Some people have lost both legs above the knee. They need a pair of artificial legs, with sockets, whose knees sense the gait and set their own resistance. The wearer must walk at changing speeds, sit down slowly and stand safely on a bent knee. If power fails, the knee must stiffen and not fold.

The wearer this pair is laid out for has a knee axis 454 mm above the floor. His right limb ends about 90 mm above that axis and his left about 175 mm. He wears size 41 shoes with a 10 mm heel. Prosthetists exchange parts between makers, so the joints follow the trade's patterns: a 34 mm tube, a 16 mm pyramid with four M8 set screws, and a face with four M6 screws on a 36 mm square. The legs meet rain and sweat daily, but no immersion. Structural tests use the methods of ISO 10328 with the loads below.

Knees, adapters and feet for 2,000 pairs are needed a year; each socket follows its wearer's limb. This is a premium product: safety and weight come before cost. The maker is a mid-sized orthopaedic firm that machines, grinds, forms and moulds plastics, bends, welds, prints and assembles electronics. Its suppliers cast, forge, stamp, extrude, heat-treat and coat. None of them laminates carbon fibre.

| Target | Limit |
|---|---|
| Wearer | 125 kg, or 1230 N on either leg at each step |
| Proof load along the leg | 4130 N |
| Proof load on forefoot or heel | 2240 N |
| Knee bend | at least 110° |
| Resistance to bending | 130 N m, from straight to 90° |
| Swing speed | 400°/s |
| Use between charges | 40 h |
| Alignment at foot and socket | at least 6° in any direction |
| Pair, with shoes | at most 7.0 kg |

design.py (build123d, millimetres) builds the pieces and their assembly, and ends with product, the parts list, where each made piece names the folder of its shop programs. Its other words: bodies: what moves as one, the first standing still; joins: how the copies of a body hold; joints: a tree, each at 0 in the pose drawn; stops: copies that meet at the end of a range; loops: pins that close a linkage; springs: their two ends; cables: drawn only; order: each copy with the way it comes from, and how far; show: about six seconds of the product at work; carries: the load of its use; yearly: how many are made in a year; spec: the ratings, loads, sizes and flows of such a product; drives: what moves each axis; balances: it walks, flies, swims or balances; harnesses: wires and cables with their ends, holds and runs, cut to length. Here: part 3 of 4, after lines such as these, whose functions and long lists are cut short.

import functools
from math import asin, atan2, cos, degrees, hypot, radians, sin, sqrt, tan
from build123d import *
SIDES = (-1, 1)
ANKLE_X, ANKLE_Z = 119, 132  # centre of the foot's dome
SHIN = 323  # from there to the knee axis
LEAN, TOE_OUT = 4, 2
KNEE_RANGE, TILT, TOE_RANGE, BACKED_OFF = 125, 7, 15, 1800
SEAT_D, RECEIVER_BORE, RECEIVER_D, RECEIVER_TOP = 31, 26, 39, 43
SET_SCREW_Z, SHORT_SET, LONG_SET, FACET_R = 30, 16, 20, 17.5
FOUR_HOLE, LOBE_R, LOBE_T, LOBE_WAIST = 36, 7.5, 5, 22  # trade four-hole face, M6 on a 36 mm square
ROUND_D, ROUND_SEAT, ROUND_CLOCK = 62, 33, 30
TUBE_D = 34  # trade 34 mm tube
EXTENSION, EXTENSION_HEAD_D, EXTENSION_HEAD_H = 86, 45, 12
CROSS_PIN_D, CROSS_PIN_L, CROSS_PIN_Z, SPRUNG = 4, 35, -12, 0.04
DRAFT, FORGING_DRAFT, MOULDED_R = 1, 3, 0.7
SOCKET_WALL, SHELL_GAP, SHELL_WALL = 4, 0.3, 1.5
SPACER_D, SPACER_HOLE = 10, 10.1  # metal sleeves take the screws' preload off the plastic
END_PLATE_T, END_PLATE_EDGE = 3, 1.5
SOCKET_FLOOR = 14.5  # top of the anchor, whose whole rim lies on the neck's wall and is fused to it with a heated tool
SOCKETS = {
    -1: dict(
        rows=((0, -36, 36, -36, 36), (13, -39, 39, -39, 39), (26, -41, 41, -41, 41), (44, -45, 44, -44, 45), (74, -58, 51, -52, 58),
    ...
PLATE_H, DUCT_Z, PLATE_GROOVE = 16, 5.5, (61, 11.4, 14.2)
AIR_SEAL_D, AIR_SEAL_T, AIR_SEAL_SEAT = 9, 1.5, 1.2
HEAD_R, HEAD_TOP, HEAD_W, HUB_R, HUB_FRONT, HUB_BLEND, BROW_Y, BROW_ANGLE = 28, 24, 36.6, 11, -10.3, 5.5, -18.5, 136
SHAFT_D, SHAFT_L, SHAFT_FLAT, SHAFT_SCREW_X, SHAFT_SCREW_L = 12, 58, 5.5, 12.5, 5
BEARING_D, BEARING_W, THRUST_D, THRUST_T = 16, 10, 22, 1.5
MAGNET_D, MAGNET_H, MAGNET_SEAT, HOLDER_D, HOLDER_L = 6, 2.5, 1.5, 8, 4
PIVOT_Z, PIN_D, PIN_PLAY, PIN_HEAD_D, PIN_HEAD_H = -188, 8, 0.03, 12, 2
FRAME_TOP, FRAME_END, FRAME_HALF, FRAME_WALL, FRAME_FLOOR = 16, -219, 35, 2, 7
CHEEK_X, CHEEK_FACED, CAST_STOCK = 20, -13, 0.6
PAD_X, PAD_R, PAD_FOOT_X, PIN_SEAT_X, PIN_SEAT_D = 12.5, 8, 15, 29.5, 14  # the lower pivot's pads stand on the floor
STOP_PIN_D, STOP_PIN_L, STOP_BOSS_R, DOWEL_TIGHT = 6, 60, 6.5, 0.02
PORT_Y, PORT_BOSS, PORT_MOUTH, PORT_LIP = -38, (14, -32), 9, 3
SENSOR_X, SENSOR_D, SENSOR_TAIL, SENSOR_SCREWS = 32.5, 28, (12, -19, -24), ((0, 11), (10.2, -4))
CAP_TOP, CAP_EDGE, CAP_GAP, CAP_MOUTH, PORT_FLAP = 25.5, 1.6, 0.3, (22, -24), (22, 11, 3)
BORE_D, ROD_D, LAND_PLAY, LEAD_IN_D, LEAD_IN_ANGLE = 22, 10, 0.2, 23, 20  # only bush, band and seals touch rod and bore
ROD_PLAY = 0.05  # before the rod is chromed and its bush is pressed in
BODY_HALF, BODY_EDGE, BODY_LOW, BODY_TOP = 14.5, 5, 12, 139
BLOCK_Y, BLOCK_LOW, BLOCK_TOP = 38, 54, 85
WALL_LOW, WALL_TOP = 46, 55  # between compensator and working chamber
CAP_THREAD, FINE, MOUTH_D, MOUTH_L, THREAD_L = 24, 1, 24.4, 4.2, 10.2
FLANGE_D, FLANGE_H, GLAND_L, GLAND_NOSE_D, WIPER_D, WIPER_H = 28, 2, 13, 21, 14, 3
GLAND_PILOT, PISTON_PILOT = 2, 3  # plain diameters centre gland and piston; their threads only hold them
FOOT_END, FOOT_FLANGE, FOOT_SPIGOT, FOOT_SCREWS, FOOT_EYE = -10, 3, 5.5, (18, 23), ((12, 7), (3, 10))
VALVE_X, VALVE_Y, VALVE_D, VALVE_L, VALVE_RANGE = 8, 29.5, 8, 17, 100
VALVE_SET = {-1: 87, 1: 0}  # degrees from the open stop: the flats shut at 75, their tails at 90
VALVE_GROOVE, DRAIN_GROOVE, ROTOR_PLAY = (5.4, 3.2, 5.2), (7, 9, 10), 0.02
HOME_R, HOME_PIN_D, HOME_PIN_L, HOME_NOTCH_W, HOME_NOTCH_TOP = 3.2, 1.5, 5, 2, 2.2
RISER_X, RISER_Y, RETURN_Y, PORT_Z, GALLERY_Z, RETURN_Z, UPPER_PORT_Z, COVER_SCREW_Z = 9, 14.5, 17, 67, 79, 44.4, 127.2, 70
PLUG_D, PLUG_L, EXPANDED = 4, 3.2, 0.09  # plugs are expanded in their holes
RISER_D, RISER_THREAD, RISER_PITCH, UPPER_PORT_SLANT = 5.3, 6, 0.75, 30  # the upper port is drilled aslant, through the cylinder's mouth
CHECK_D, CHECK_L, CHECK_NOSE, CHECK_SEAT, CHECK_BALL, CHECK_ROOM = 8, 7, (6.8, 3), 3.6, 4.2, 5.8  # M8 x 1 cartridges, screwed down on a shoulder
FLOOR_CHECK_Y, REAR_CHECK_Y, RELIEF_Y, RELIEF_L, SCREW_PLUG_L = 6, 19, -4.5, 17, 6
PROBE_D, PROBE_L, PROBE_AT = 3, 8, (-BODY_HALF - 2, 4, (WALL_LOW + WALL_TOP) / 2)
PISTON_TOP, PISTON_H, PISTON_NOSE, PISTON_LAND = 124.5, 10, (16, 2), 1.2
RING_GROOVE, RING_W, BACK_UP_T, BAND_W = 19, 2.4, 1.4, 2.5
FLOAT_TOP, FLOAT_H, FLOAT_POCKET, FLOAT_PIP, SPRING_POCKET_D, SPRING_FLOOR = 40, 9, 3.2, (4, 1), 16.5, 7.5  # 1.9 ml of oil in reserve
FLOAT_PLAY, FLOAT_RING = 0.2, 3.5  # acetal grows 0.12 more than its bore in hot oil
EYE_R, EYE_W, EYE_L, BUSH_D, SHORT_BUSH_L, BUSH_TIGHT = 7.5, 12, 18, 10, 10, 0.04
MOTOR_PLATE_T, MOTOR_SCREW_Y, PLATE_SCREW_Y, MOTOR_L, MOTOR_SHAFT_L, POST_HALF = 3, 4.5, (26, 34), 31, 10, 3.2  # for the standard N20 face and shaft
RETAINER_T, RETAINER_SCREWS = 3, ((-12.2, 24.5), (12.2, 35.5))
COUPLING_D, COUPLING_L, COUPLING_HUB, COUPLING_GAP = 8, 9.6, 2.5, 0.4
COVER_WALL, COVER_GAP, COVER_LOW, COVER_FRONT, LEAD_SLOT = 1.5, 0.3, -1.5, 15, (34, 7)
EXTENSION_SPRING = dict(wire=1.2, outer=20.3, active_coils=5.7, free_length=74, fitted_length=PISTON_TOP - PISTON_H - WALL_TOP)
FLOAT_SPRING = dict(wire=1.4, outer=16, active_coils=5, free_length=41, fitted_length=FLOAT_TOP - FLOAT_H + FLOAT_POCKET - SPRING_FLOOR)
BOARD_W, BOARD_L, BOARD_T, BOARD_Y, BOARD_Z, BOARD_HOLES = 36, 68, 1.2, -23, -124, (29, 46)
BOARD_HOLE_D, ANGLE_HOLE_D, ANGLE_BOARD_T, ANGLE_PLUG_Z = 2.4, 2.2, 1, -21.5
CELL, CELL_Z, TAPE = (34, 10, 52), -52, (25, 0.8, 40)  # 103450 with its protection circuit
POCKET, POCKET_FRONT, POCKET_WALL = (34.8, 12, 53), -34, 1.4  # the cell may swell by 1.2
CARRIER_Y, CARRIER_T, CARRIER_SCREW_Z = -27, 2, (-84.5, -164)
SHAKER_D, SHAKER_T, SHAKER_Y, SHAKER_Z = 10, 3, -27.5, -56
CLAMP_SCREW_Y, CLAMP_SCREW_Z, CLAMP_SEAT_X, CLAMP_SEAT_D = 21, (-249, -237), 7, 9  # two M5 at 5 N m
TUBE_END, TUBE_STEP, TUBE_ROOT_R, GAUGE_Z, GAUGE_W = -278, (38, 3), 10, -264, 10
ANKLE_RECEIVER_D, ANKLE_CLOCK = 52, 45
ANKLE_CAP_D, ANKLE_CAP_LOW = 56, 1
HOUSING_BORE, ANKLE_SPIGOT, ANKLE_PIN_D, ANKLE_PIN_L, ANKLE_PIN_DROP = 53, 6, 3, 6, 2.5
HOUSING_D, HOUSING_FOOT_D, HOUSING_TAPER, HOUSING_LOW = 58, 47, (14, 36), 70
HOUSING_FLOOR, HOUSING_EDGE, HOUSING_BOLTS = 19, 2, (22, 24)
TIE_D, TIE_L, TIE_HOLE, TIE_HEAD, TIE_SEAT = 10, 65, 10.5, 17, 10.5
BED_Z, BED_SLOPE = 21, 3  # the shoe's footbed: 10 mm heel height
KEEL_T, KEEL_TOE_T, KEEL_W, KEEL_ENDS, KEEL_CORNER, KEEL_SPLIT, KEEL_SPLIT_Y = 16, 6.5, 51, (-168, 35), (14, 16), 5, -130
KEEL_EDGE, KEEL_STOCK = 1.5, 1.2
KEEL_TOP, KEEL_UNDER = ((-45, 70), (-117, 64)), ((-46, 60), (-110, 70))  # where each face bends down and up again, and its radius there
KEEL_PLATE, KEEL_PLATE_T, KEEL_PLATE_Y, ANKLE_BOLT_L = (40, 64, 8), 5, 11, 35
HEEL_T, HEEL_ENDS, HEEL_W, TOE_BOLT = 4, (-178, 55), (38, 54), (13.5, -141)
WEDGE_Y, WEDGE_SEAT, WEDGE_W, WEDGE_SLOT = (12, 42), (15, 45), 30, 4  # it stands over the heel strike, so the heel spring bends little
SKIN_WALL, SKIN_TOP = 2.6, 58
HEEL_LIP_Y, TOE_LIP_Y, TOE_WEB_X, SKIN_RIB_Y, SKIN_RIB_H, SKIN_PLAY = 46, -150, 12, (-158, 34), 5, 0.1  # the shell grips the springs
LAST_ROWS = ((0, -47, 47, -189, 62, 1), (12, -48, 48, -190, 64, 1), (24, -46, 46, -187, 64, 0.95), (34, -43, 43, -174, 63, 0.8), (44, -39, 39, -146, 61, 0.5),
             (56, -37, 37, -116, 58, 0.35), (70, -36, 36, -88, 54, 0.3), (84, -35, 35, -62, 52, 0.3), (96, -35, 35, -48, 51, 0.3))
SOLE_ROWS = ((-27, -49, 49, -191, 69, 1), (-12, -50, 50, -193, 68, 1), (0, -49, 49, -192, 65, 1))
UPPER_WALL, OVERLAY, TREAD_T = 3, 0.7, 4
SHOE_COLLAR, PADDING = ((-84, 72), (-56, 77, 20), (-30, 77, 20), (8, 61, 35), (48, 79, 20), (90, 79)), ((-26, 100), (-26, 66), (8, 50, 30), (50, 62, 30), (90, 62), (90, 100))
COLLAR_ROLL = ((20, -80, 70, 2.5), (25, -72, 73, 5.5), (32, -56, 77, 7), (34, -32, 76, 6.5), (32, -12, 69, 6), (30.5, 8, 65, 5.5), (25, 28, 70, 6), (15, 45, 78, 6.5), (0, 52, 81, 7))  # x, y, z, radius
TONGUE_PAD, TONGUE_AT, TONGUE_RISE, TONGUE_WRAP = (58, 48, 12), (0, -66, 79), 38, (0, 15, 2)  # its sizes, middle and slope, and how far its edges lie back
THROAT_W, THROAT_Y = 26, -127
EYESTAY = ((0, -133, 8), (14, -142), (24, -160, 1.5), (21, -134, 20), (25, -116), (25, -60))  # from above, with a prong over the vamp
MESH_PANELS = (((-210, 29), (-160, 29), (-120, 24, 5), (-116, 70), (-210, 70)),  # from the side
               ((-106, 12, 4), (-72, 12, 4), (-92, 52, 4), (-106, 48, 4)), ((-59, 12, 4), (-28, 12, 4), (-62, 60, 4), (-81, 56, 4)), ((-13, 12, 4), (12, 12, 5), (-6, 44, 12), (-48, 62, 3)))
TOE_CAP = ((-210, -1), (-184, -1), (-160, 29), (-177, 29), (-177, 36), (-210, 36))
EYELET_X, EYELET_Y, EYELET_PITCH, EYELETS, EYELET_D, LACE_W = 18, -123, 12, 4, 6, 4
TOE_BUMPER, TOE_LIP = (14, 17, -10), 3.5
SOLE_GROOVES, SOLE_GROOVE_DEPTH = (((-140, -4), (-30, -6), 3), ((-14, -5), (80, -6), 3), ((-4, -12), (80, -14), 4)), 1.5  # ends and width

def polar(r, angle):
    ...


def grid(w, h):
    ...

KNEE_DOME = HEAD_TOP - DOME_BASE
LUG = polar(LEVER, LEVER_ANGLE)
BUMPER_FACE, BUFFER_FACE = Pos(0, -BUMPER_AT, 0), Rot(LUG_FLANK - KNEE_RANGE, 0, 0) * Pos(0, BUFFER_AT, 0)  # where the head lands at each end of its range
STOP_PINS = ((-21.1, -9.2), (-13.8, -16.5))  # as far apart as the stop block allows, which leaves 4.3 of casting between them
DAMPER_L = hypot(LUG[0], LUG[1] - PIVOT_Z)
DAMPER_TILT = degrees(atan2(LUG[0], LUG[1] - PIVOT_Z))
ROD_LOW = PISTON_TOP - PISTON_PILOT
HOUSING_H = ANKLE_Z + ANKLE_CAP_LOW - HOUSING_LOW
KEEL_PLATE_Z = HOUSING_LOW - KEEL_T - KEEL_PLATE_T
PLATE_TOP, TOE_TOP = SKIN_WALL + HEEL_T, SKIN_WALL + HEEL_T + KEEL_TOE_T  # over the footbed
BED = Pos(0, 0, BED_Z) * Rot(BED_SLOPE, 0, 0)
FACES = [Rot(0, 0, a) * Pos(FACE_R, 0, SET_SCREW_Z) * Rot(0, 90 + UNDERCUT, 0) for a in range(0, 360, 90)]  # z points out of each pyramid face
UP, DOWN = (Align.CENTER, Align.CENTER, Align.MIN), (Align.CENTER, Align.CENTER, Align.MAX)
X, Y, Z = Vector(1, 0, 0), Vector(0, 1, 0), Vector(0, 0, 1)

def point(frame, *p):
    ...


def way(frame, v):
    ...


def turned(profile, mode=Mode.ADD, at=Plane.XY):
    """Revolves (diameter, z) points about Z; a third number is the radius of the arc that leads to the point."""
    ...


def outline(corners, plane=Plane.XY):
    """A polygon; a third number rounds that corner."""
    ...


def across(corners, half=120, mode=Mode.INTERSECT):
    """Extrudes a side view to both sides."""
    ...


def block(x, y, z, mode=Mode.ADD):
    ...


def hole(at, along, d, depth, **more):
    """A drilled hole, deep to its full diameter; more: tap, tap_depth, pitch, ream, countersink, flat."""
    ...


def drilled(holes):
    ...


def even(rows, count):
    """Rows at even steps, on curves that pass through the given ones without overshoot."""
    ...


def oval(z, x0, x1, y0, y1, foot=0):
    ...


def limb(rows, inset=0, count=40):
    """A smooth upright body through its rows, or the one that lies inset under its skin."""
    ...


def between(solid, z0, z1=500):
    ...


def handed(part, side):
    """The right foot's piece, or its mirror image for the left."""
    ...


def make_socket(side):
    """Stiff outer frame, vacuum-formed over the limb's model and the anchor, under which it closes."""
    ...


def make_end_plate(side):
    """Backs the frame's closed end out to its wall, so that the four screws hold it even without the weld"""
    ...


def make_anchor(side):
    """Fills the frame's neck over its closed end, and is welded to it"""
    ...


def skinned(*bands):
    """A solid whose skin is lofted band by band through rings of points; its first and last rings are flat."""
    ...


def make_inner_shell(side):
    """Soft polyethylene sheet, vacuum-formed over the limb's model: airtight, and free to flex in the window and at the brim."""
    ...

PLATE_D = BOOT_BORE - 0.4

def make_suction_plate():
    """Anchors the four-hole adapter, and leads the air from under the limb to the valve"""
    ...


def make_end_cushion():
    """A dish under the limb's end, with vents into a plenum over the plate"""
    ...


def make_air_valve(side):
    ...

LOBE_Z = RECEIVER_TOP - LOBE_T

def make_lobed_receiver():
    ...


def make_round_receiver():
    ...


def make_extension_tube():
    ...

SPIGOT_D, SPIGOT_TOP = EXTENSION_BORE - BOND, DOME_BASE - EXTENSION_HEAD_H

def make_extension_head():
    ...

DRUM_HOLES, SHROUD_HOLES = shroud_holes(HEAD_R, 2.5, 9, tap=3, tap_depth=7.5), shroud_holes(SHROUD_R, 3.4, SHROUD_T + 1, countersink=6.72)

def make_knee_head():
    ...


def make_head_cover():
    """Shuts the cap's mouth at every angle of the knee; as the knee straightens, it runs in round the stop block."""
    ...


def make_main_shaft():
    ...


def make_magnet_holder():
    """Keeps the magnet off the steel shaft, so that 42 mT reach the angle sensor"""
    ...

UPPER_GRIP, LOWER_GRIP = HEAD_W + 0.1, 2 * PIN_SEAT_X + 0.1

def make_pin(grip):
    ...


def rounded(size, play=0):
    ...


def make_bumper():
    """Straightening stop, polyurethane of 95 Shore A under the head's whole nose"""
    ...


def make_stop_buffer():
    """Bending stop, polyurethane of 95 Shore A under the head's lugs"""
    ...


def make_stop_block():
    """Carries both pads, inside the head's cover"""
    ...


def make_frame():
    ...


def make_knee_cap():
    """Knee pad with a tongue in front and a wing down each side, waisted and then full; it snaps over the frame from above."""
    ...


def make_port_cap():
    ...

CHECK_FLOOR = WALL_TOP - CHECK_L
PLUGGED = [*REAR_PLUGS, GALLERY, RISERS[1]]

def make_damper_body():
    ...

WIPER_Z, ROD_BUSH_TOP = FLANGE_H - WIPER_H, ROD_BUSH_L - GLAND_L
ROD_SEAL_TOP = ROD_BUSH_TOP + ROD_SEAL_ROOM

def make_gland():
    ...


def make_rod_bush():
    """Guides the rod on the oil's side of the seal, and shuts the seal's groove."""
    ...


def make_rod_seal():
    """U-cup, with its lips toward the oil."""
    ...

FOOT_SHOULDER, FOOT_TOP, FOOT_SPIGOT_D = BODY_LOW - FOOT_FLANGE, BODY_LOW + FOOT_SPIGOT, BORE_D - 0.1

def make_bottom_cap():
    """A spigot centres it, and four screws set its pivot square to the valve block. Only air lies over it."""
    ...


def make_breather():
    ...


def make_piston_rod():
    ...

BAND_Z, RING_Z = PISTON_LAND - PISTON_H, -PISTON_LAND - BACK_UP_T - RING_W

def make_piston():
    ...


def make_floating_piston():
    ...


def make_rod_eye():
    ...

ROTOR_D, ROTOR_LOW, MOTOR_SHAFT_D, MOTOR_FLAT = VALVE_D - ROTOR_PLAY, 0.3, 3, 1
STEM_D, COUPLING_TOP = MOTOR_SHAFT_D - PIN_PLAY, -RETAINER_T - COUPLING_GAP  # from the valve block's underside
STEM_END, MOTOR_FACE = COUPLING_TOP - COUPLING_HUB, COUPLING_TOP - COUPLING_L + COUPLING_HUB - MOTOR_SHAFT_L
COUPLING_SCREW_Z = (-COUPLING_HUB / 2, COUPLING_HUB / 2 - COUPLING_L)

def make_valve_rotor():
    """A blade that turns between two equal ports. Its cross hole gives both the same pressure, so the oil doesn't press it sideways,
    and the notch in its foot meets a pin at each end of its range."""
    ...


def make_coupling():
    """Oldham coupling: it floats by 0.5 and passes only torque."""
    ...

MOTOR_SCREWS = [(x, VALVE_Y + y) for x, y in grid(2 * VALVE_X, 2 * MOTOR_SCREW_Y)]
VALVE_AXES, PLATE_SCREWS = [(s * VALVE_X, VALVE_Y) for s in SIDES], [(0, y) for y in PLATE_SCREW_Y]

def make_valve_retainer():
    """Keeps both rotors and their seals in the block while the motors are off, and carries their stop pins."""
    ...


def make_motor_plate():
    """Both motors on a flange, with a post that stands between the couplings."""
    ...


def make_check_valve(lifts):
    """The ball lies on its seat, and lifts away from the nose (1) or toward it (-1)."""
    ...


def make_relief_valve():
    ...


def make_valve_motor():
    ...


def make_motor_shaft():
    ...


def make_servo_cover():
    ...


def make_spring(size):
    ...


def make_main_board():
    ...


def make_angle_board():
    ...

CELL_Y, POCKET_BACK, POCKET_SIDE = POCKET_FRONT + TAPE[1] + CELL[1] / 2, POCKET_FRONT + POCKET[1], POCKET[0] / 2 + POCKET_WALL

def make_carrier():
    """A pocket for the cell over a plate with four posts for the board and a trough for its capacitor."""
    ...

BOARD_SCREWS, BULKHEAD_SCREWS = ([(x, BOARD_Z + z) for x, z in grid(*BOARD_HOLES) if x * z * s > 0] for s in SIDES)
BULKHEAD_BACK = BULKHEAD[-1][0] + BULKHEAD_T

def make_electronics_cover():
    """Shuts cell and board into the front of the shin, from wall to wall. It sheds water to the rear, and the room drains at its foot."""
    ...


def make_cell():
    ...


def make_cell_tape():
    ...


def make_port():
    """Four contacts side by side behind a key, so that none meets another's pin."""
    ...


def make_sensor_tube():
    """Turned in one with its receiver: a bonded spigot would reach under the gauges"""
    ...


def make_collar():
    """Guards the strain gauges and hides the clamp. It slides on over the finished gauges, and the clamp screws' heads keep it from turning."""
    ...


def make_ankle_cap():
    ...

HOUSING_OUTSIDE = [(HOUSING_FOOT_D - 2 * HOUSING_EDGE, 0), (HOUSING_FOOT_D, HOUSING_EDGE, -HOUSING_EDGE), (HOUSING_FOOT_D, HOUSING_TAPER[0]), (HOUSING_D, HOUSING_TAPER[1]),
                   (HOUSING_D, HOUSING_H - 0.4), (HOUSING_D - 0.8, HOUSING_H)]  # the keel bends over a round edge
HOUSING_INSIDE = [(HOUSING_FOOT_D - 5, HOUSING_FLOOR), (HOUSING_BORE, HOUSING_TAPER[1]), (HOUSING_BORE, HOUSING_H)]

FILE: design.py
HOUSING_HOLES = [hole((0, 0, 0), Z, TIE_HEAD, TIE_SEAT, flat=True), hole((0, 0, 0), Z, TIE_HOLE, HOUSING_FLOOR + 1),
                 *[hole((x, y, 0), Z, 5, HOUSING_FLOOR + 2, tap=6, tap_depth=16) for x, y in grid(*HOUSING_BOLTS)]]
HOUSING_NOTCH = (ANKLE_PIN_D / 2 + 0.05, HOUSING_H - ANKLE_PIN_DROP - 2)  # half width and floor; it clocks the cap


def make_ankle_housing():
    half, floor = HOUSING_NOTCH
    with BuildPart() as housing:
        turned(HOUSING_OUTSIDE)
        turned(HOUSING_INSIDE, Mode.SUBTRACT)
        block((-half, half), (0, HOUSING_D), (floor, HOUSING_H), Mode.SUBTRACT)
        drilled(HOUSING_HOLES)
    return housing.part


def on_bed(y, height):
    """Side view of a point so high over the footbed."""
    return y, BED_Z + height / cos(radians(BED_SLOPE)) + y * tan(radians(BED_SLOPE))


def keel_line(bends, level, height):
    """Side view of one face, run on past both ends: level under the ankle, an arc down, a slope, an arc up, and the toe along the heel spring."""
    (toe, heel), (crest, foot) = KEEL_ENDS, bends
    return [(heel + 30, level), (crest[0], level, crest[1]), (*on_bed(foot[0], height), foot[1]), on_bed(toe - 30, height)]


KEEL_BACK, KEEL_BELLY = keel_line(KEEL_TOP, HOUSING_LOW + KEEL_STOCK, TOE_TOP), keel_line(KEEL_UNDER, HOUSING_LOW - KEEL_T, PLATE_TOP)
KEEL_HOLES = [hole((x, y, HOUSING_LOW), -Z, 6.4, KEEL_T + 1) for x, y in grid(*HOUSING_BOLTS)]
TOE_HOLES = [hole(point(BED, s * TOE_BOLT[0], TOE_BOLT[1], TOE_TOP), way(BED, -Z), 5.5, KEEL_TOE_T + 1) for s in SIDES]

@functools.cache
def keel_forging():
    """A leaf that thins toward the toe, as the moment falls."""
    plan = [(s * KEEL_W / 2, KEEL_ENDS[end], KEEL_CORNER[end]) for s, end in ((-1, 0), (1, 0), (1, 1), (-1, 1))]
    with BuildPart() as leaf:
        extrude(outline(plan), HOUSING_LOW + 2, dir=Z, taper=FORGING_DRAFT)
        across(KEEL_BACK + KEEL_BELLY[::-1])
        back = [edge for face in leaf.faces() if face.normal_at().Z > 0.5 for edge in face.edges()]
        fillet([edge for edge in back if back.count(edge) == 1], KEEL_EDGE)
        with BuildSketch():
            SlotCenterPoint((0, KEEL_ENDS[0]), (0, KEEL_SPLIT_Y), KEEL_SPLIT)
        extrude(amount=HOUSING_LOW, taper=-FORGING_DRAFT, mode=Mode.SUBTRACT)
    return leaf.part


def make_keel_spring():
    """Forefoot spring with a split toe."""
    with BuildPart() as keel:
        add(keel_forging())
        block((-KEEL_W, KEEL_W), KEEL_ENDS, (HOUSING_LOW, HOUSING_LOW + 2), Mode.SUBTRACT)  # the housing's seat is faced
        drilled(KEEL_HOLES + TOE_HOLES)
    return keel.part


KEEL_PLATE_HOLES = [hole((x, y, 0), Z, 6.6, KEEL_PLATE_T + 1, countersink=13.44) for x, y in grid(*HOUSING_BOLTS)]


def keel_plate_face():
    return Pos(0, KEEL_PLATE_Y) * rounded(KEEL_PLATE)


def make_keel_plate():
    """Clamps the keel under the housing, and stands on the heel wedge"""
    with BuildPart() as plate:
        extrude(keel_plate_face(), KEEL_PLATE_T, dir=Z)
        drilled(KEEL_PLATE_HOLES)
    return plate.part


HEEL_CORNERS = [(-HEEL_W[1] / 2, HEEL_ENDS[0], 20), (HEEL_W[1] / 2, HEEL_ENDS[0], 20), (HEEL_W[0] / 2, HEEL_ENDS[1], 18), (-HEEL_W[0] / 2, HEEL_ENDS[1], 18)]
HEEL_HOLES = [hole((s * TOE_BOLT[0], TOE_BOLT[1], 0), Z, 5.5, HEEL_T + 1, countersink=11.2) for s in SIDES]


def make_heel_spring():
    """Flat spring under the whole foot."""
    with BuildPart() as spring:
        extrude(outline(HEEL_CORNERS), HEEL_T, dir=Z)
        drilled(HEEL_HOLES)
    return spring.part


WEDGE_FOOT, WEDGE_HEAD = [Vector(on_bed(y, PLATE_TOP)) for y in WEDGE_SEAT], [Vector(y, KEEL_PLATE_Z) for y in WEDGE_Y]


def make_heel_wedge():
    """Polyurethane cushion that takes the heel strike; three slots core it out"""
    with BuildPart() as wedge:
        with BuildSketch(Plane.YZ):
            add(outline([(p.X, p.Y) for p in WEDGE_FOOT + WEDGE_HEAD[::-1]]))
            for share in (0.25, 0.5, 0.75):
                low, high = (a + (b - a) * share for a, b in (WEDGE_FOOT, WEDGE_HEAD))
                SlotCenterPoint((low + high) / 2, (low + high * 3) / 4, WEDGE_SLOT, mode=Mode.SUBTRACT)
        extrude(amount=WEDGE_W / 2, both=True)
    return wedge.part


def last(inset=0):
    return limb(LAST_ROWS, inset, 14)


SKIN_INSET = UPPER_WALL + 0.1


@functools.cache
def foot_room():
    """The shell's hollow, less a lip over the heel plate, a rib along each of its edges, and a webbed pocket for the keel's toe."""
    (toe, heel), (narrow, wide) = HEEL_ENDS, HEEL_W
    edge = [((wide + (narrow - wide) * (y - toe) / (heel - toe)) / 2 + SKIN_PLAY, y) for y in SKIN_RIB_Y]
    lip, roof = PLATE_TOP + SKIN_PLAY, TOE_TOP + SKIN_PLAY
    with BuildPart() as room:
        add(between(last(SKIN_INSET + SKIN_WALL), SKIN_WALL, SKIN_TOP + 5))
        block((-50, 50), (HEEL_LIP_Y, 80), (lip, lip + SKIN_WALL), Mode.SUBTRACT)
        block((-50, 50), (-200, TOE_LIP_Y), (roof, roof + SKIN_WALL), Mode.SUBTRACT)
        across(((HEEL_LIP_Y, lip + 1), (80, lip + 1), (80, lip + 43)), SKIN_WALL / 2, Mode.SUBTRACT)
        for s in SIDES:
            block((s * TOE_WEB_X, s * (TOE_WEB_X + SKIN_WALL)), (-200, TOE_LIP_Y), (roof, SKIN_TOP), Mode.SUBTRACT)
            rib = [*[(s * x, y) for x, y in edge], *[(s * (x + SKIN_WALL), y) for x, y in edge[::-1]]]
            extrude(outline(rib), SKIN_WALL + SKIN_RIB_H, dir=Z, mode=Mode.SUBTRACT)
    return room.part


@functools.cache
def make_foot_shell():
    with BuildPart() as shell:
        add(between(last(SKIN_INSET), -1, SKIN_TOP))
        add(foot_room(), mode=Mode.SUBTRACT)
    return shell.part


# ---- Running shoe, bought
@functools.cache
def shoe_layer(outer, inner):
    with BuildPart() as layer:
        add(between(last(outer), 0.01, LAST_ROWS[-1][0] - 1))
        add(last(inner), mode=Mode.SUBTRACT)
    return layer.part


def over_ground(lift):
    """Side view of all that lies so far over the ground, with toe spring and heel bevel, seen from the footbed."""
    corners = ((-215, 8), (-150, 0, 150), (55, 0, 60), (95, 7), (95, 60), (-215, 60))
    return [(*tuple(point(BED.inverse(), 0, c[0], c[1] + lift))[1:], *c[2:]) for c in corners]


@functools.cache
def toe_bumper_zone(more=0):
    half, height, low = TOE_BUMPER
    with BuildPart() as zone:
        with BuildSketch(Plane.XZ.offset(183 - more)):
            with Locations((0, low)):
                Ellipse(half + more, height + more)
        extrude(amount=20)
    return zone.part


@functools.cache
def make_midsole():
    with BuildPart() as grooves:
        with BuildSketch(Plane.YZ):
            for a, b, width in SOLE_GROOVES:
                SlotCenterPoint((Vector(a) + Vector(b)) / 2, b, width)
        extrude(amount=60, both=True)
        add(limb(SOLE_ROWS, SOLE_GROOVE_DEPTH, 5), mode=Mode.SUBTRACT)
    with BuildPart() as sole:
        add(limb(SOLE_ROWS, 0, 5))
        across(over_ground(TREAD_T))
        add([toe_bumper_zone(), grooves.part], mode=Mode.SUBTRACT)
    return sole.part


@functools.cache
def make_outsole():
    with BuildPart() as bumper:  # the tread runs up over the toe
        extrude(Face(oval(*SOLE_ROWS[1])), 30, dir=Z)
        add(toe_bumper_zone(), mode=Mode.INTERSECT)
        across(over_ground(TREAD_T / 2))
        add(last(-OVERLAY - 0.02), mode=Mode.SUBTRACT)
    with BuildPart() as sole:
        add(limb(SOLE_ROWS, 0, 5))
        across(over_ground(0))
        across(over_ground(TREAD_T), mode=Mode.SUBTRACT)
        add(bumper.part)
        with Locations(*[BED.inverse() * Pos(0, y, 0) for y in range(-130, 50, 20)]):  # tread
            Box(120, 4, 3, mode=Mode.SUBTRACT)
    return sole.part


@functools.cache
def throat_zone():
    with BuildPart() as zone:
        extrude(outline(((-THROAT_W / 2, 0), (-THROAT_W / 2, THROAT_Y, 8), (THROAT_W / 2, THROAT_Y, 8), (THROAT_W / 2, 0)), Plane.XY.offset(20)), 100, dir=Z)
        across((*SHOE_COLLAR, (90, 120), (SHOE_COLLAR[0][0], 120)), mode=Mode.ADD)
    return zone.part


@functools.cache
def collar_roll():
    """The padded roll round the ankle, from one top eyelet to the other."""
    rows = even([(*row, 0) for row in (*COLLAR_ROLL, *[(-x, *rest) for x, *rest in COLLAR_ROLL[-2::-1]])], 41)
    spine = [Vector(*row[:3]) for row in rows]
    ways = [spine[min(k + 1, len(spine) - 1)] - spine[max(k - 1, 0)] for k in range(len(spine))]
    planes = [Plane(at, along.cross(Z), along) for at, along in zip(spine, ways)]
    return skinned([[plane.from_local_coords(polar(row[3], angle)) for angle in range(0, 360, 45)] for plane, row in zip(planes, rows)])


@functools.cache
def tongue_pad():
    """The tongue's thick top, wrapped round the instep."""
    (width, length, thick), rings = TONGUE_PAD, []
    for full, side in (polar(1, angle) for angle in range(-84, 85, 12)):
        middle = Pos(Vector(TONGUE_AT) + X * side * width / 2 + Vector(TONGUE_WRAP) * side**2) * Rot(TONGUE_RISE, 0, 0)
        rings.append([point(middle, 0, u * length / 2, v * (1 + u / 3) * thick / 2) for u, v in (polar(sqrt(full), angle) for angle in range(180, 540, 20))])
    return skinned(rings)


@functools.cache
def make_toe_cap():
    with BuildPart() as cap:
        add(shoe_layer(-OVERLAY, OVERLAY))
        across(TOE_CAP)
        add(toe_bumper_zone(TOE_LIP), mode=Mode.SUBTRACT)
    return cap.part


@functools.cache
def make_vamp():
    """Mesh all round the foot; it shows over the toes and in three panels on each side."""
    with BuildPart() as vamp:
        add(shoe_layer(OVERLAY, UPPER_WALL))
        for zone in (throat_zone(), collar_roll(), tongue_pad()):
            add(zone, mode=Mode.SUBTRACT)
    return vamp.solids().sort_by(SortBy.VOLUME)[-1]


@functools.cache
def make_upper():
    """Leather over the mesh: rand, heel counter, side straps and eyestays, with the front of the padded collar."""
    with BuildPart() as panels:
        for corners in MESH_PANELS:
            across(corners, mode=Mode.ADD)
        extrude(outline((*EYESTAY, *[(-x, *rest) for x, *rest in EYESTAY[:0:-1]]), Plane.XY.offset(32)), 60, dir=Z, mode=Mode.SUBTRACT)
    with BuildPart() as upper:
        add(shoe_layer(-OVERLAY, OVERLAY))
        across(TOE_CAP, mode=Mode.SUBTRACT)
        for zone in (panels.part, throat_zone()):
            add(zone, mode=Mode.SUBTRACT)
        add(collar_roll())
        add(tongue_pad(), mode=Mode.SUBTRACT)
        across(PADDING, mode=Mode.SUBTRACT)
    return upper.solids().sort_by(SortBy.VOLUME)[-1]


@functools.cache
def make_heel_padding():
    with BuildPart() as padding:
        add(shoe_layer(-OVERLAY, OVERLAY))
        add(throat_zone(), mode=Mode.SUBTRACT)
        add(collar_roll())
        across(PADDING)
    return padding.part


@functools.cache
def make_tongue():
    with BuildPart() as tongue:
        add(shoe_layer(OVERLAY, UPPER_WALL))
        add(throat_zone(), mode=Mode.INTERSECT)
        block((-THROAT_W, THROAT_W), (THROAT_Y, -THROAT_W), (0, SHOE_COLLAR[0][1]), Mode.INTERSECT)
        add(tongue_pad())
    return tongue.part


@functools.cache
def make_lacing():
    with BuildPart() as lace:
        with BuildSketch(Plane.XY.offset(30)):
            for k in range(EYELETS - 1):
                with Locations((0, EYELET_Y + (k + 0.5) * EYELET_PITCH)):
                    for s in SIDES:
                        Rectangle(hypot(2 * EYELET_X, EYELET_PITCH), LACE_W, rotation=s * degrees(atan2(EYELET_PITCH, 2 * EYELET_X)))
            with Locations((0, EYELET_Y + (EYELETS - 1) * EYELET_PITCH)):  # under the knot
                Rectangle(2 * EYELET_X, LACE_W - 1)
            with Locations(*[(s * EYELET_X, EYELET_Y + k * EYELET_PITCH) for s in SIDES for k in range(EYELETS)]):
                Circle(EYELET_D / 2)
        extrude(amount=70)
        add(shoe_layer(-OVERLAY - 1.6, -OVERLAY), mode=Mode.INTERSECT)
    return lace.part


# ---- Standard parts
def make_ring(bore, outside, length):
    with BuildPart() as ring:
        Cylinder(outside / 2, length, align=UP)
        if bore:
            Cylinder(bore / 2, length, align=UP, mode=Mode.SUBTRACT)
    return ring.part


def make_o_ring(bore, cord):
    with BuildPart() as ring:
        Torus((bore + cord) / 2, cord / 2)
    return ring.part


def make_split_ring(width):
    with BuildPart() as ring:
        add(make_ring(RING_GROOVE, BORE_D - PIN_PLAY, width))
        with Locations(Pos(BORE_D / 2, 0, width / 2) * Rot(60, 0, 0)):  # scarf cut
            Box(6, 0.4, 6, mode=Mode.SUBTRACT)
    return ring.part


def make_screw(kind, d, length):
    tip = min(0.12 * d, 0.6)
    cap = {1.6: 3, 2: 3.8, 2.5: 4.5, 3: 5.5, 5: 8.5, 6: 10, 10: 16}.get(d, 0)
    heads = {"cap": ([(d, 0), (cap, 0), (cap, 0.9 * d), (1.5 * d, d)], 0.83),
             "button": ([(d, 0), (1.9 * d, 0), (1.9 * d, 0.08 * d), (0.8 * d, 0.55 * d, -d)], 0.6),
             "pan": ([(d, 0), (1.9 * d, 0), (1.9 * d, 0.4 * d), (1.2 * d, 0.8 * d, -0.6 * d)], 0.7),
             "sunk": ([(d, -0.62 * d), (2.24 * d, 0)], 0.65), "set": ([(d, 0)], 0.5)}
    head, key = heads[kind]
    with BuildPart() as screw:
        turned([(d - 2 * tip, -length), (d, tip - length), *head])
        with BuildSketch(Plane.XY.offset(head[-1][1])):
            RegularPolygon(key * d / 2, 6, major_radius=False)
        extrude(amount=-0.42 * d, mode=Mode.SUBTRACT)
    return screw.part


def make_dowel(d, length):
    with BuildPart() as dowel:
        turned([(0.8 * d, 0), (d, 0.1 * d), (d, length - 0.1 * d), (0.8 * d, length)])
    return dowel.part


def make_spring_pin(d, length):
    return make_ring(0.6 * d, d + SPRUNG, length)


def make_lock_nut():
    with BuildPart() as nut:
        with BuildSketch():
            RegularPolygon(4, 6, major_radius=False)
        extrude(amount=4.7)
        turned([(7.5, 4.7), (6.4, 6.3)])
        Cylinder(2.5, 7, align=UP, mode=Mode.SUBTRACT)
    return nut.part


def make_clip():
    with BuildPart() as clip:
        with BuildSketch():
            Circle(6)
            Circle(3, mode=Mode.SUBTRACT)
            Rectangle(7, 5.2, align=(Align.MIN, Align.CENTER), mode=Mode.SUBTRACT)
        extrude(amount=0.7)
    return clip.part


# ---- Where things stand
def aimed(at, along):
    return Plane(at, z_dir=along).location


FEET = [Pos(s * ANKLE_X, 0, 0) * Rot(0, 0, s * TOE_OUT) for s in SIDES]
BEDS = [foot * BED for foot in FEET]
KNEES = [Pos(s * ANKLE_X, 0, ANKLE_Z) * Rot(0, -s * LEAN, 0) * Pos(0, 0, SHIN) for s in SIDES]
DAMPERS = [knee * Pos(0, 0, PIVOT_Z) * Rot(-DAMPER_TILT, 0, 0) for knee in KNEES]
FOOT_DOMES = [foot * Pos(0, 0, ANKLE_Z) * Rot(0, 0, ANKLE_CLOCK) for foot in FEET]
ANKLE_SEATS = [knee * Pos(0, 0, -SHIN) * Rot(0, 0, ANKLE_CLOCK + s * TOE_OUT) for s, knee in zip(SIDES, KNEES)]
KNEE_DOMES = [knee * Pos(0, 0, KNEE_DOME) for knee in KNEES]
EXTENSION_SEAT = KNEE_DOMES[1] * Rot(0, LEAN, 0)  # the left thigh is aligned upright
UPPER_DOME = EXTENSION_SEAT * Pos(0, 0, EXTENSION) * Rot(0, 0, ROUND_CLOCK)
THIGHS = [KNEE_DOMES[0] * Pos(0, 0, RECEIVER_TOP), EXTENSION_SEAT * Pos(0, 0, EXTENSION + RECEIVER_TOP)]
PLATES = [thigh * Pos(0, 0, SOCKET_FLOOR + SHELL_WALL) * Rot(0, 0, SOCKETS[s]["valve"]) for s, thigh in zip(SIDES, THIGHS)]
VALVE_SEATS = {s: Pos(s * VALVE_X, VALVE_Y, BLOCK_LOW) for s in SIDES}
ROTORS = [damper * VALVE_SEATS[s] * Rot(0, 0, VALVE_SET[s]) for damper in DAMPERS for s in SIDES]
BOARD = Plane((0, BOARD_Y, BOARD_Z), -X, Y).location
ANGLE_BOARD = Plane((SENSOR_X + ANGLE_BOARD_T, 0, 0), -Y, -X).location


def set_screws(receiver, pyramid):
    """Each screw is run in until its tip meets the pyramid's face."""
    places = []
    for face in FACES:
        normal = way(pyramid * face, Z)
        square = min(way(receiver * face, Z).dot(normal), 1)
        gap = ((pyramid * face).position - (receiver * face).position).dot(normal)
        places.append(receiver * face * Pos(0, 0, (gap + 3.4 * sqrt(1 - square**2)) / square))
    return places


if __name__ == "__main__":
    plate, plate_ring, cushion = make_suction_plate(), make_o_ring(61, 2), make_end_cushion()
    air_seal = make_ring(6, AIR_SEAL_D, AIR_SEAL_T)
    short_set, long_set = make_screw("set", 8, SHORT_SET), make_screw("set", 8, LONG_SET)
    tie_bolt, ankle_pin = make_screw("cap", TIE_D, TIE_L), make_spring_pin(ANKLE_PIN_D, ANKLE_PIN_L)
    spacer, lobe_screw, round_screw = make_ring(6.4, SPACER_D, SOCKET_FLOOR + SHELL_WALL - END_PLATE_T), make_screw("sunk", 6, 30), make_screw("cap", 6, 35)
    head, shaft, shaft_screw, magnet = make_knee_head(), make_main_shaft(), make_screw("set", 5, SHAFT_SCREW_L), make_ring(0, MAGNET_D, MAGNET_H)
    shroud, shroud_screw = make_head_cover(), make_screw("sunk", 3, 8)
    frame, cap, port, port_cap = make_frame(), make_knee_cap(), make_port(), make_port_cap()
    bearing, thrust, bumper, holder = make_ring(SHAFT_D, BEARING_D, BEARING_W), make_ring(SHAFT_D + 0.2, THRUST_D, THRUST_T), make_bumper(), make_magnet_holder()
    stop_block, stop_pin, buffer = make_stop_block(), make_dowel(STOP_PIN_D, STOP_PIN_L), make_stop_buffer()
    upper_pin, lower_pin, clip = make_pin(UPPER_GRIP), make_pin(LOWER_GRIP), make_clip()
    bush, short_bush = (make_ring(PIN_D, BUSH_D + BUSH_TIGHT, length) for length in (EYE_W, SHORT_BUSH_L))
    body, gland, bottom, rod, piston, floater, eye = make_damper_body(), make_gland(), make_bottom_cap(), make_piston_rod(), make_piston(), make_floating_piston(), make_rod_eye()
    extension_spring, float_spring = make_spring(EXTENSION_SPRING), make_spring(FLOAT_SPRING)
    cap_ring, piston_ring, rod_seal, valve_ring, wiper = make_o_ring(22, 1.5), make_o_ring(19, 1.8), make_rod_seal(), make_o_ring(5, 1.5), make_ring(ROD_D - ROD_PLAY, WIPER_D + 0.2, WIPER_H)
    rod_bush, band, breather, foot_screw = make_rod_bush(), make_split_ring(BAND_W - 0.1), make_breather(), make_screw("cap", 3, 10)
    plug, screw_plug, back_up, probe = make_ring(0, PLUG_D + EXPANDED, PLUG_L), make_screw("set", CHECK_D, SCREW_PLUG_L), make_split_ring(BACK_UP_T), make_ring(0, PROBE_D, PROBE_L)
    check, rear_check, relief, riser_plug = make_check_valve(1), make_check_valve(-1), make_relief_valve(), make_screw("set", RISER_THREAD, SCREW_PLUG_L)
    fill_screw, fill_seal = make_screw("button", 5, 6), make_ring(5, 9, 1)
    rotor, motor, motor_shaft, motor_plate, cover = make_valve_rotor(), make_valve_motor(), make_motor_shaft(), make_motor_plate(), make_servo_cover()
    rotor_washer, home_pin, bulkhead, bulkhead_screw = make_ring(3.1, 4.7, ROTOR_LOW), make_spring_pin(HOME_PIN_D, HOME_PIN_L), make_electronics_cover(), make_screw("pan", 2.2, 13)
    retainer, retainer_screw, coupling, coupling_screw = make_valve_retainer(), make_screw("cap", 2, 8), make_coupling(), make_screw("set", 2, 3)
    motor_screw, plate_screw, small_screw = make_screw("cap", 1.6, 5), make_screw("cap", 2.5, 25), make_screw("button", 3, 6)
    board, angle_board, carrier, cell, shaker = make_main_board(), make_angle_board(), make_carrier(), make_cell(), make_ring(0, SHAKER_D, SHAKER_T)
    board_screw, sensor_screw, tape = make_screw("pan", 2.2, 6.5), make_screw("pan", 2, 5), make_cell_tape()
    clamp_screw, tube, collar = make_screw("cap", 5, 16), make_sensor_tube(), make_collar()
    gauges = make_ring(TUBE_D, TUBE_D + 1, GAUGE_W)
    ankle_cap, housing, keel, heel, wedge = make_ankle_cap(), make_ankle_housing(), make_keel_spring(), make_heel_spring(), make_heel_wedge()
    keel_plate, ankle_bolt, toe_bolt, toe_washer, toe_nut = make_keel_plate(), make_screw("sunk", 6, ANKLE_BOLT_L), make_screw("sunk", 5, 20), make_ring(5.3, 10, 1), make_lock_nut()
    toes = [bed * Pos(s * TOE_BOLT[0], TOE_BOLT[1], SKIN_WALL) for bed in BEDS for s in SIDES]

    assembly = Compound(children=[
        THIGHS[0] * make_socket(-1),  # Right socket-1
        THIGHS[1] * make_socket(1),  # Left socket-1
        THIGHS[0] * make_anchor(-1),  # Right anchor-1
        THIGHS[1] * make_anchor(1),  # Left anchor-1
        THIGHS[0] * make_end_plate(-1),  # Right end plate-1
        THIGHS[1] * make_end_plate(1),  # Left end plate-1
        THIGHS[0] * make_inner_shell(-1),  # Right inner shell-1
        THIGHS[1] * make_inner_shell(1),  # Left inner shell-1
        *[p * plate for p in PLATES],  # Suction plate
        *[p * Pos(0, 0, sum(PLATE_GROOVE[1:]) / 2) * plate_ring for p in PLATES],  # Plate O-ring
        *[p * Pos(0, 0, PLATE_H) * cushion for p in PLATES],  # End cushion
        PLATES[0] * aimed((PLATE_D / 2, 0, DUCT_Z), X) * make_air_valve(-1),  # Air valve-1
        PLATES[1] * aimed((PLATE_D / 2, 0, DUCT_Z), X) * make_air_valve(1),  # Long air valve-1
        *[p * aimed((PLATE_D / 2 - AIR_SEAL_SEAT, 0, DUCT_Z), X) * air_seal for p in PLATES],  # Air valve gasket
        KNEE_DOMES[0] * make_lobed_receiver(),  # Lobed receiver-1
        *[KNEE_DOMES[0] * aimed((x, y, LOBE_Z), -Z) * lobe_screw for x, y in grid(FOUR_HOLE, FOUR_HOLE)],  # Right socket screw
        *[KNEE_DOMES[0] * Pos(x, y, RECEIVER_TOP + END_PLATE_T) * spacer for x, y in grid(FOUR_HOLE, FOUR_HOLE)],  # Right socket spacer
        UPPER_DOME * make_round_receiver(),  # Round receiver-1
        *[UPPER_DOME * aimed((x, y, ROUND_SEAT), -Z) * round_screw for x, y in grid(FOUR_HOLE, FOUR_HOLE)],  # Left socket screw
        *[UPPER_DOME * Pos(x, y, RECEIVER_TOP + END_PLATE_T) * spacer for x, y in grid(FOUR_HOLE, FOUR_HOLE)],  # Left socket spacer
        EXTENSION_SEAT * make_extension_tube(),  # Extension tube-1
        UPPER_DOME * make_extension_head(),  # Extension head-1
        UPPER_DOME * aimed((0, -CROSS_PIN_L / 2, SPIGOT_TOP + CROSS_PIN_Z), Y) * make_spring_pin(CROSS_PIN_D, CROSS_PIN_L),  # Extension pin-1
        *[p * Pos(0, 0, SHORT_SET) * short_set for pair in zip((KNEE_DOMES[0], EXTENSION_SEAT), KNEE_DOMES) for p in set_screws(*pair)],  # Short set screw
        *[p * Pos(0, 0, LONG_SET) * long_set for pair in zip((*ANKLE_SEATS, UPPER_DOME), (*FOOT_DOMES, UPPER_DOME)) for p in set_screws(*pair)],  # Long set screw
        *[k * head for k in KNEES],  # Knee head
        *[k * shroud for k in KNEES],  # Head cover
        *[k * aimed(h["at"], -Vector(h["along"])) * shroud_screw for k in KNEES for h in SHROUD_HOLES],  # Head cover screw
        *[k * Rot(0, 90, 0) * shaft for k in KNEES],  # Main shaft
        *[k * aimed((s * SHAFT_SCREW_X, SHAFT_FLAT + SHAFT_SCREW_L, 0), Y) * shaft_screw for k in KNEES for s in SIDES],  # Shaft screw
        *[k * aimed((SHAFT_L / 2, 0, 0), X) * holder for k in KNEES],  # Magnet holder
        *[k * aimed((SHAFT_L / 2 - MAGNET_SEAT, 0, 0), X) * magnet for k in KNEES],  # Angle magnet
        *[k * frame for k in KNEES],  # Frame
        *[k * aimed((s * CHEEK_X, 0, 0), X * s) * bearing for k in KNEES for s in SIDES],  # Needle bearing
        *[k * aimed((s * CHEEK_X, 0, 0), X * -s) * thrust for k in KNEES for s in SIDES],  # Thrust washer
        *[k * stop_block for k in KNEES],  # Stop block
        *[k * aimed((-STOP_PIN_L / 2, y, z), X) * stop_pin for k in KNEES for y, z in STOP_PINS],  # Stop pin
        *[k * BUMPER_FACE * Rot(180, 0, 0) * bumper for k in KNEES],  # Bumper
        *[k * BUFFER_FACE * Rot(180, 0, 0) * buffer for k in KNEES],  # Stop buffer
        *[k * cap for k in KNEES],  # Knee cap
        *[k * Pos(0, PORT_Y, FRAME_TOP) * port for k in KNEES],  # Charging socket
        *[k * Pos(0, PORT_Y, CAP_TOP) * port_cap for k in KNEES],  # Port cap
        *[k * aimed((HEAD_W / 2, *LUG), -X) * upper_pin for k in KNEES],  # Upper pin
        *[k * aimed((PIN_SEAT_X, 0, PIVOT_Z), -X) * lower_pin for k in KNEES],  # Lower pin
        *[k * Plane(at, mouth, -X).location * clip for k in KNEES for at, mouth in (((HEAD_W / 2 - UPPER_GRIP, *LUG), -Y), ((PIN_SEAT_X - LOWER_GRIP, 0, PIVOT_Z), Y))],  # Pin clip
        *[d * body for d in DAMPERS],  # Damper body
        *[d * Pos(0, 0, BODY_TOP) * gland for d in DAMPERS],  # Gland
        *[d * bottom for d in DAMPERS],  # Bottom cap

        *[d * aimed((x, y, FOOT_SHOULDER), -Z) * foot_screw for d in DAMPERS for x, y in grid(*FOOT_SCREWS)],  # Bottom cap screw
        *[d * aimed((0, 0, FOOT_END), -Z) * breather for d in DAMPERS],  # Breather
        *[d * Pos(0, 0, ROD_LOW) * rod for d in DAMPERS],  # Piston rod
        *[d * Pos(0, 0, PISTON_TOP) * piston for d in DAMPERS],  # Piston
        *[d * Pos(0, 0, DAMPER_L) * eye for d in DAMPERS],  # Rod eye
        *[d * aimed((-EYE_W / 2, 0, DAMPER_L), X) * bush for d in DAMPERS],  # Bush
        *[d * aimed((s * EYE_W, 0, 0), X * -s) * short_bush for d in DAMPERS for s in SIDES],  # Short bush
        *[d * Pos(0, 0, FLOAT_TOP) * floater for d in DAMPERS],  # Floating piston
        *[d * Pos(0, 0, WALL_TOP) * extension_spring for d in DAMPERS],  # Assist spring
        *[d * Pos(0, 0, SPRING_FLOOR) * float_spring for d in DAMPERS],  # Compensator spring
        *[d * Pos(0, 0, BODY_TOP - (GLAND_PILOT + MOUTH_L) / 2) * cap_ring for d in DAMPERS],  # Cap O-ring
        *[d * Pos(0, 0, z) * piston_ring for d in DAMPERS for z in (PISTON_TOP + RING_Z + RING_W / 2, FLOAT_TOP - FLOAT_RING)],  # Piston O-ring
        *[d * Pos(0, 0, PISTON_TOP + RING_Z + RING_W) * back_up for d in DAMPERS],  # Back-up ring
        *[d * Pos(0, 0, PISTON_TOP + BAND_Z) * band for d in DAMPERS],  # Guide band
        *[d * Pos(0, 0, BODY_TOP - GLAND_L) * rod_bush for d in DAMPERS],  # Rod bush
        *[d * Pos(0, 0, BODY_TOP + ROD_SEAL_TOP) * rod_seal for d in DAMPERS],  # Rod seal
        *[d * Pos(0, 0, BODY_TOP + WIPER_Z) * wiper for d in DAMPERS],  # Wiper
        *[d * aimed(h["at"], h["along"]) * plug for d in DAMPERS for h in PLUGGED],  # Small plug
        *[d * aimed((VALVE_X, BLOCK_Y, GALLERY_Z), Y) * screw_plug for d in DAMPERS],  # Large plug
        *[d * Pos(RISER_X, RISER_Y, BODY_TOP) * riser_plug for d in DAMPERS],  # Riser plug
        *[d * Pos(0, FLOOR_CHECK_Y, CHECK_FLOOR) * check for d in DAMPERS],  # Check valve
        *[d * aimed((VALVE_X, REAR_CHECK_Y, GALLERY_Z), Y) * rear_check for d in DAMPERS],  # Rear check valve
        *[d * Pos(0, RELIEF_Y, CHECK_FLOOR) * relief for d in DAMPERS],  # Relief valve
        *[d * aimed(PROBE_AT, X) * probe for d in DAMPERS],  # Oil thermistor
        *[d * aimed((0, BLOCK_Y, GALLERY_Z), Y) * fill_seal for d in DAMPERS],  # Fill washer
        *[d * aimed((0, BLOCK_Y + 1, GALLERY_Z), Y) * fill_screw for d in DAMPERS],  # Fill screw
        *[r * rotor for r in ROTORS],  # Valve rotor
        *[r * Pos(0, 0, sum(VALVE_GROOVE[1:]) / 2) * valve_ring for r in ROTORS],  # Valve O-ring
        *[d * VALVE_SEATS[s] * rotor_washer for d in DAMPERS for s in SIDES],  # Rotor washer
        *[d * Pos(0, 0, BLOCK_LOW - RETAINER_T) * retainer for d in DAMPERS],  # Valve retainer
        *[d * aimed((x, y, BLOCK_LOW - RETAINER_T), -Z) * retainer_screw for d in DAMPERS for x, y in RETAINER_SCREWS],  # Retainer screw
        *[d * VALVE_SEATS[s] * Pos(HOME_R, 0, -RETAINER_T) * home_pin for d in DAMPERS for s in SIDES],  # Valve stop pin
        *[r * Pos(0, 0, COUPLING_TOP) * coupling for r in ROTORS],  # Valve coupling
        *[r * aimed((0, COUPLING_D / 2, COUPLING_TOP + z), Y) * coupling_screw for r in ROTORS for z in COUPLING_SCREW_Z],  # Coupling screw
        *[d * VALVE_SEATS[s] * Pos(0, 0, MOTOR_FACE) * motor for d in DAMPERS for s in SIDES],  # Valve motor
        *[r * Pos(0, 0, MOTOR_FACE) * motor_shaft for r in ROTORS],  # Valve motor shaft
        *[d * Pos(0, 0, BLOCK_LOW + MOTOR_FACE) * motor_plate for d in DAMPERS],  # Motor plate
        *[d * Pos(x, y, BLOCK_LOW + MOTOR_FACE + MOTOR_PLATE_T) * motor_screw for d in DAMPERS for x, y in MOTOR_SCREWS],  # Motor screw
        *[d * aimed((x, y, BLOCK_LOW + MOTOR_FACE), -Z) * plate_screw for d in DAMPERS for x, y in PLATE_SCREWS],  # Motor plate screw
        *[d * cover for d in DAMPERS],  # Servo cover
        *[d * aimed((0, BLOCK_Y + COVER_WALL, COVER_SCREW_Z), Y) * small_screw for d in DAMPERS],  # Cover screw
        *[k * carrier for k in KNEES],  # Carrier
        *[k * aimed((0, CARRIER_Y + CARRIER_T, z), Y) * small_screw for k in KNEES for z in CARRIER_SCREW_Z],  # Carrier screw
        *[k * Pos(0, CELL_Y, CELL_Z) * cell for k in KNEES],  # Battery
        *[k * Pos(0, POCKET_FRONT + TAPE[1] / 2, CELL_Z) * tape for k in KNEES],  # Battery tape
        *[k * aimed((POCKET_SIDE, SHAKER_Y, SHAKER_Z), X) * shaker for k in KNEES],  # Vibration alarm
        *[k * BOARD * board for k in KNEES],  # Main board
        *[k * aimed((x, BOARD_Y + BOARD_T, z), Y) * board_screw for k in KNEES for x, z in BOARD_SCREWS],  # Board screw
        *[k * bulkhead for k in KNEES],  # Electronics cover
        *[k * aimed((x, BULKHEAD_BACK, z), Y) * bulkhead_screw for k in KNEES for x, z in BULKHEAD_SCREWS],  # Electronics cover screw
        *[k * ANGLE_BOARD * angle_board for k in KNEES],  # Angle board
        *[k * aimed((SENSOR_X + ANGLE_BOARD_T, y, z), X) * sensor_screw for k in KNEES for y, z in SENSOR_SCREWS],  # Angle board screw
        *[k * aimed((CLAMP_SEAT_X, CLAMP_SCREW_Y, z), X) * clamp_screw for k in KNEES for z in CLAMP_SCREW_Z],  # Clamp screw
        *[p * tube for p in ANKLE_SEATS],  # Sensor tube
        *[k * Pos(0, 0, GAUGE_Z - GAUGE_W / 2) * gauges for k in KNEES],  # Strain gauges
        *[k * collar for k in KNEES],  # Collar
        *[f * Pos(0, 0, ANKLE_Z) * ankle_cap for f in FEET],  # Ankle cap
        *[f * aimed((0, HOUSING_D / 2, ANKLE_Z + ANKLE_CAP_LOW - ANKLE_PIN_DROP), -Y) * ankle_pin for f in FEET],  # Ankle pin
        *[f * aimed((0, 0, HOUSING_LOW + TIE_SEAT), -Z) * tie_bolt for f in FEET],  # Tie bolt
        *[f * Pos(0, 0, HOUSING_LOW) * housing for f in FEET],  # Ankle housing
        *[f * Pos(0, 0, KEEL_PLATE_Z) * keel_plate for f in FEET],  # Keel plate
        *[f * aimed((x, y, KEEL_PLATE_Z), -Z) * ankle_bolt for f in FEET for x, y in grid(*HOUSING_BOLTS)],  # Ankle bolt
        *[f * keel for f in FEET],  # Keel
        *[b * Pos(0, 0, SKIN_WALL) * heel for b in BEDS],  # Heel plate
        *[f * wedge for f in FEET],  # Heel wedge
        *[p * Rot(180, 0, 0) * toe_bolt for p in toes],  # Toe bolt
        *[p * Pos(0, 0, HEEL_T + KEEL_TOE_T) * toe_washer for p in toes],  # Toe washer
        *[p * Pos(0, 0, HEEL_T + KEEL_TOE_T + 1) * toe_nut for p in toes],  # Toe nut
        BEDS[0] * handed(make_foot_shell(), -1),  # Right foot shell-1
        BEDS[1] * handed(make_foot_shell(), 1),  # Left foot shell-1
        BEDS[0] * handed(make_outsole(), -1),  # Right outsole-1
        BEDS[1] * handed(make_outsole(), 1),  # Left outsole-1
        BEDS[0] * handed(make_midsole(), -1),  # Right midsole-1
        BEDS[1] * handed(make_midsole(), 1),  # Left midsole-1
        BEDS[0] * handed(make_upper(), -1),  # Right upper-1
        BEDS[1] * handed(make_upper(), 1),  # Left upper-1
        BEDS[0] * handed(make_heel_padding(), -1),  # Right heel padding-1
        BEDS[1] * handed(make_heel_padding(), 1),  # Left heel padding-1
        BEDS[0] * handed(make_vamp(), -1),  # Right vamp-1
        BEDS[1] * handed(make_vamp(), 1),  # Left vamp-1
        BEDS[0] * handed(make_toe_cap(), -1),  # Right toe cap-1
        BEDS[1] * handed(make_toe_cap(), 1),  # Left toe cap-1
        BEDS[0] * handed(make_tongue(), -1),  # Right tongue-1
        BEDS[1] * handed(make_tongue(), 1),  # Left tongue-1
        BEDS[0] * handed(make_lacing(), -1),  # Right lacing-1
        BEDS[1] * handed(make_lacing(), 1),  # Left lacing-1
    ])


def copies(name, leg, count=1):
    """One leg's copies of a piece that each leg has count times."""
    return [f"{name}-{leg * count + k + 1}" for k in range(count)]


def one(name, leg):
    return f"{name}-{leg + 1}"


def own(name, leg):
    return f"{LEGS[leg].capitalize()} {name}-1"


def four(name, leg):
    return copies(f"{LEGS[leg].capitalize()} {name}", 0, 4)


def put(what, frame=None, side=Z, travel=30):
    step = {"put": [what] if isinstance(what, str) else what}
    return step | {"from": way(frame, side), "travel": travel} if frame is not None else step


def built(name, steps, frame=None, side=Z, travel=30):
    """A group that is built aside and then put in."""
    return [{"group": name, "steps": steps}, put("@" + name, frame, side, travel)]


def tightened(screws, receiver):
    return [put(screw, receiver * face) for screw, face in zip(screws, FACES)]


def thread(male, d, pitch, start, end):
    ends = [(0, 0, p) if isinstance(p, (int, float)) else p for p in (start, end)]
    return {"male": male, "d": d, "pitch": pitch, "from": ends[0], "to": ends[1]}


def made(folder, material, finish, **more):
    return {"folder": folder, "material": material, "finish": finish, **more}


def bought(name, material, finish, grams, **more):
    return {"bought": name, "material": material, "finish": finish, "grams": grams, **more}


LEGS, RECEIVERS, AIR_VALVES = ("right", "left"), ("Lobed receiver-1", "Round receiver-1"), ("Air valve-1", "Long air valve-1")
WEARER, PROOF, FOOT_PROOF = 1230, 4130, 2240  # newtons: 125 kg on either leg, and the proof loads of leg and foot
HEEL_STRIKE_Y = 41
OIL_BAR = 210  # the relief valve opens here; 130 N m make 165 bar on the straight knee and 184 at a right angle
VALVES = {-1: "bending valve", 1: "straightening valve"}
VALVE_MOTOR = "N20 gear motor 150:1 with magnetic encoder, 3.7 V 0.75 W"  # 0.2 A at its rated torque, 0.6 A stalled
SHOE = {"outsole": ("rubber", "#8a8f98 rubber", 85), "midsole": ("foam", "#f2f3f5 plastic", 80), "upper": ("leather", "#f7f7f7 plastic", 55), "vamp": ("fabric", "#c9cbd8 plastic", 46),
        "heel padding": ("fabric", "#e6e8ee plastic", 12), "toe cap": ("leather", "#56678c plastic", 4), "tongue": ("fabric", "#eceef3 plastic", 12), "lacing": ("fabric", "#ffffff plastic", 6)}
ALLOY, HARD_ALLOY, SHEET_ALLOY, TITANIUM = "aluminium 6061-T6", "aluminium 7075-T6", "aluminium 5052-H32", "titanium grade 5"
SKIN, BLUE, BRIGHT = "#f3cfb0 plastic", "#2f56a8 plastic", "#d0d2d4 titanium"


def thigh_copies(leg):
    return [*[one(n, leg) for n in ("Knee head", "Head cover", "Main shaft", "Magnet holder", "Angle magnet", "Upper pin")],
            *copies("Head cover screw", leg, 2), *copies("Shaft screw", leg, 2), copies("Pin clip", leg, 2)[0]]


def socket_copies(leg):
    return [own("socket", leg), own("anchor", leg), own("end plate", leg), own("inner shell", leg), RECEIVERS[leg], AIR_VALVES[leg], *four("socket screw", leg), *four("socket spacer", leg),
            *[one(n, leg) for n in ("Suction plate", "Plate O-ring", "End cushion", "Air valve gasket")]]


def foot_copies(leg):
    return [copy for step in foot_order(leg) for copy in step["put"]]


# Name, the body it is on, the one it moves, the one with the screws, receiver, pyramid, screws, and the sideways tilt that the stance has used
ALIGNMENTS = [("right socket alignment", "right thigh", "right socket", "right socket", KNEE_DOMES[0], "Knee head-1", copies("Short set screw", 0, 4), 0),
              ("left extension alignment", "left thigh", "left extension", "left extension", EXTENSION_SEAT, "Knee head-2", copies("Short set screw", 1, 4), LEAN),
              ("left socket alignment", "left extension", "left socket", "left socket", UPPER_DOME, "Extension head-1", copies("Long set screw", 2, 4), 0),
              *[(f"{name} foot alignment", f"{name} tube", f"{name} foot", f"{name} tube", ANKLE_SEATS[leg], one("Ankle cap", leg), copies("Long set screw", leg, 4), SIDES[leg] * LEAN)
                for leg, name in enumerate(LEGS)]]


def alignment_joints(name, on, moves, tapped, receiver, pyramid, screws, used):
    """The seat slides on its dome once the set screws are backed off; tightened, they hold it."""
    first, fore = {screw.lower(): BACKED_OFF for screw in screws}, round(sqrt(TILT**2 - used**2), 1)
    if "foot" not in name:
        first[("left" if "right" in name else "right") + " knee"] = 90
    return [{"name": name, "type": "ball", "on": on, "moves": moves, "at": receiver.position, "axis": Z, "holds_by": [screws[0], pyramid], "lifted": "foot" in name,
             "after": first,  # a fitter eases one screw as he runs in the opposite one
             "range": {"tilt": [-TILT - used, TILT - used], "lean": [-fore, fore], "turn": [-3, 3]}},  # the turn is only play, and can't be set
            *[{"name": screw.lower(), "type": "screw", "on": tapped, "moves": screw.lower(), "at": (receiver * face).position, "axis": way(receiver * face, Z), "pitch": 1.25,
               "range": [0, BACKED_OFF]} for screw, face in zip(screws, FACES)]]  # five turns free the whole tilt; turned further, a screw comes out
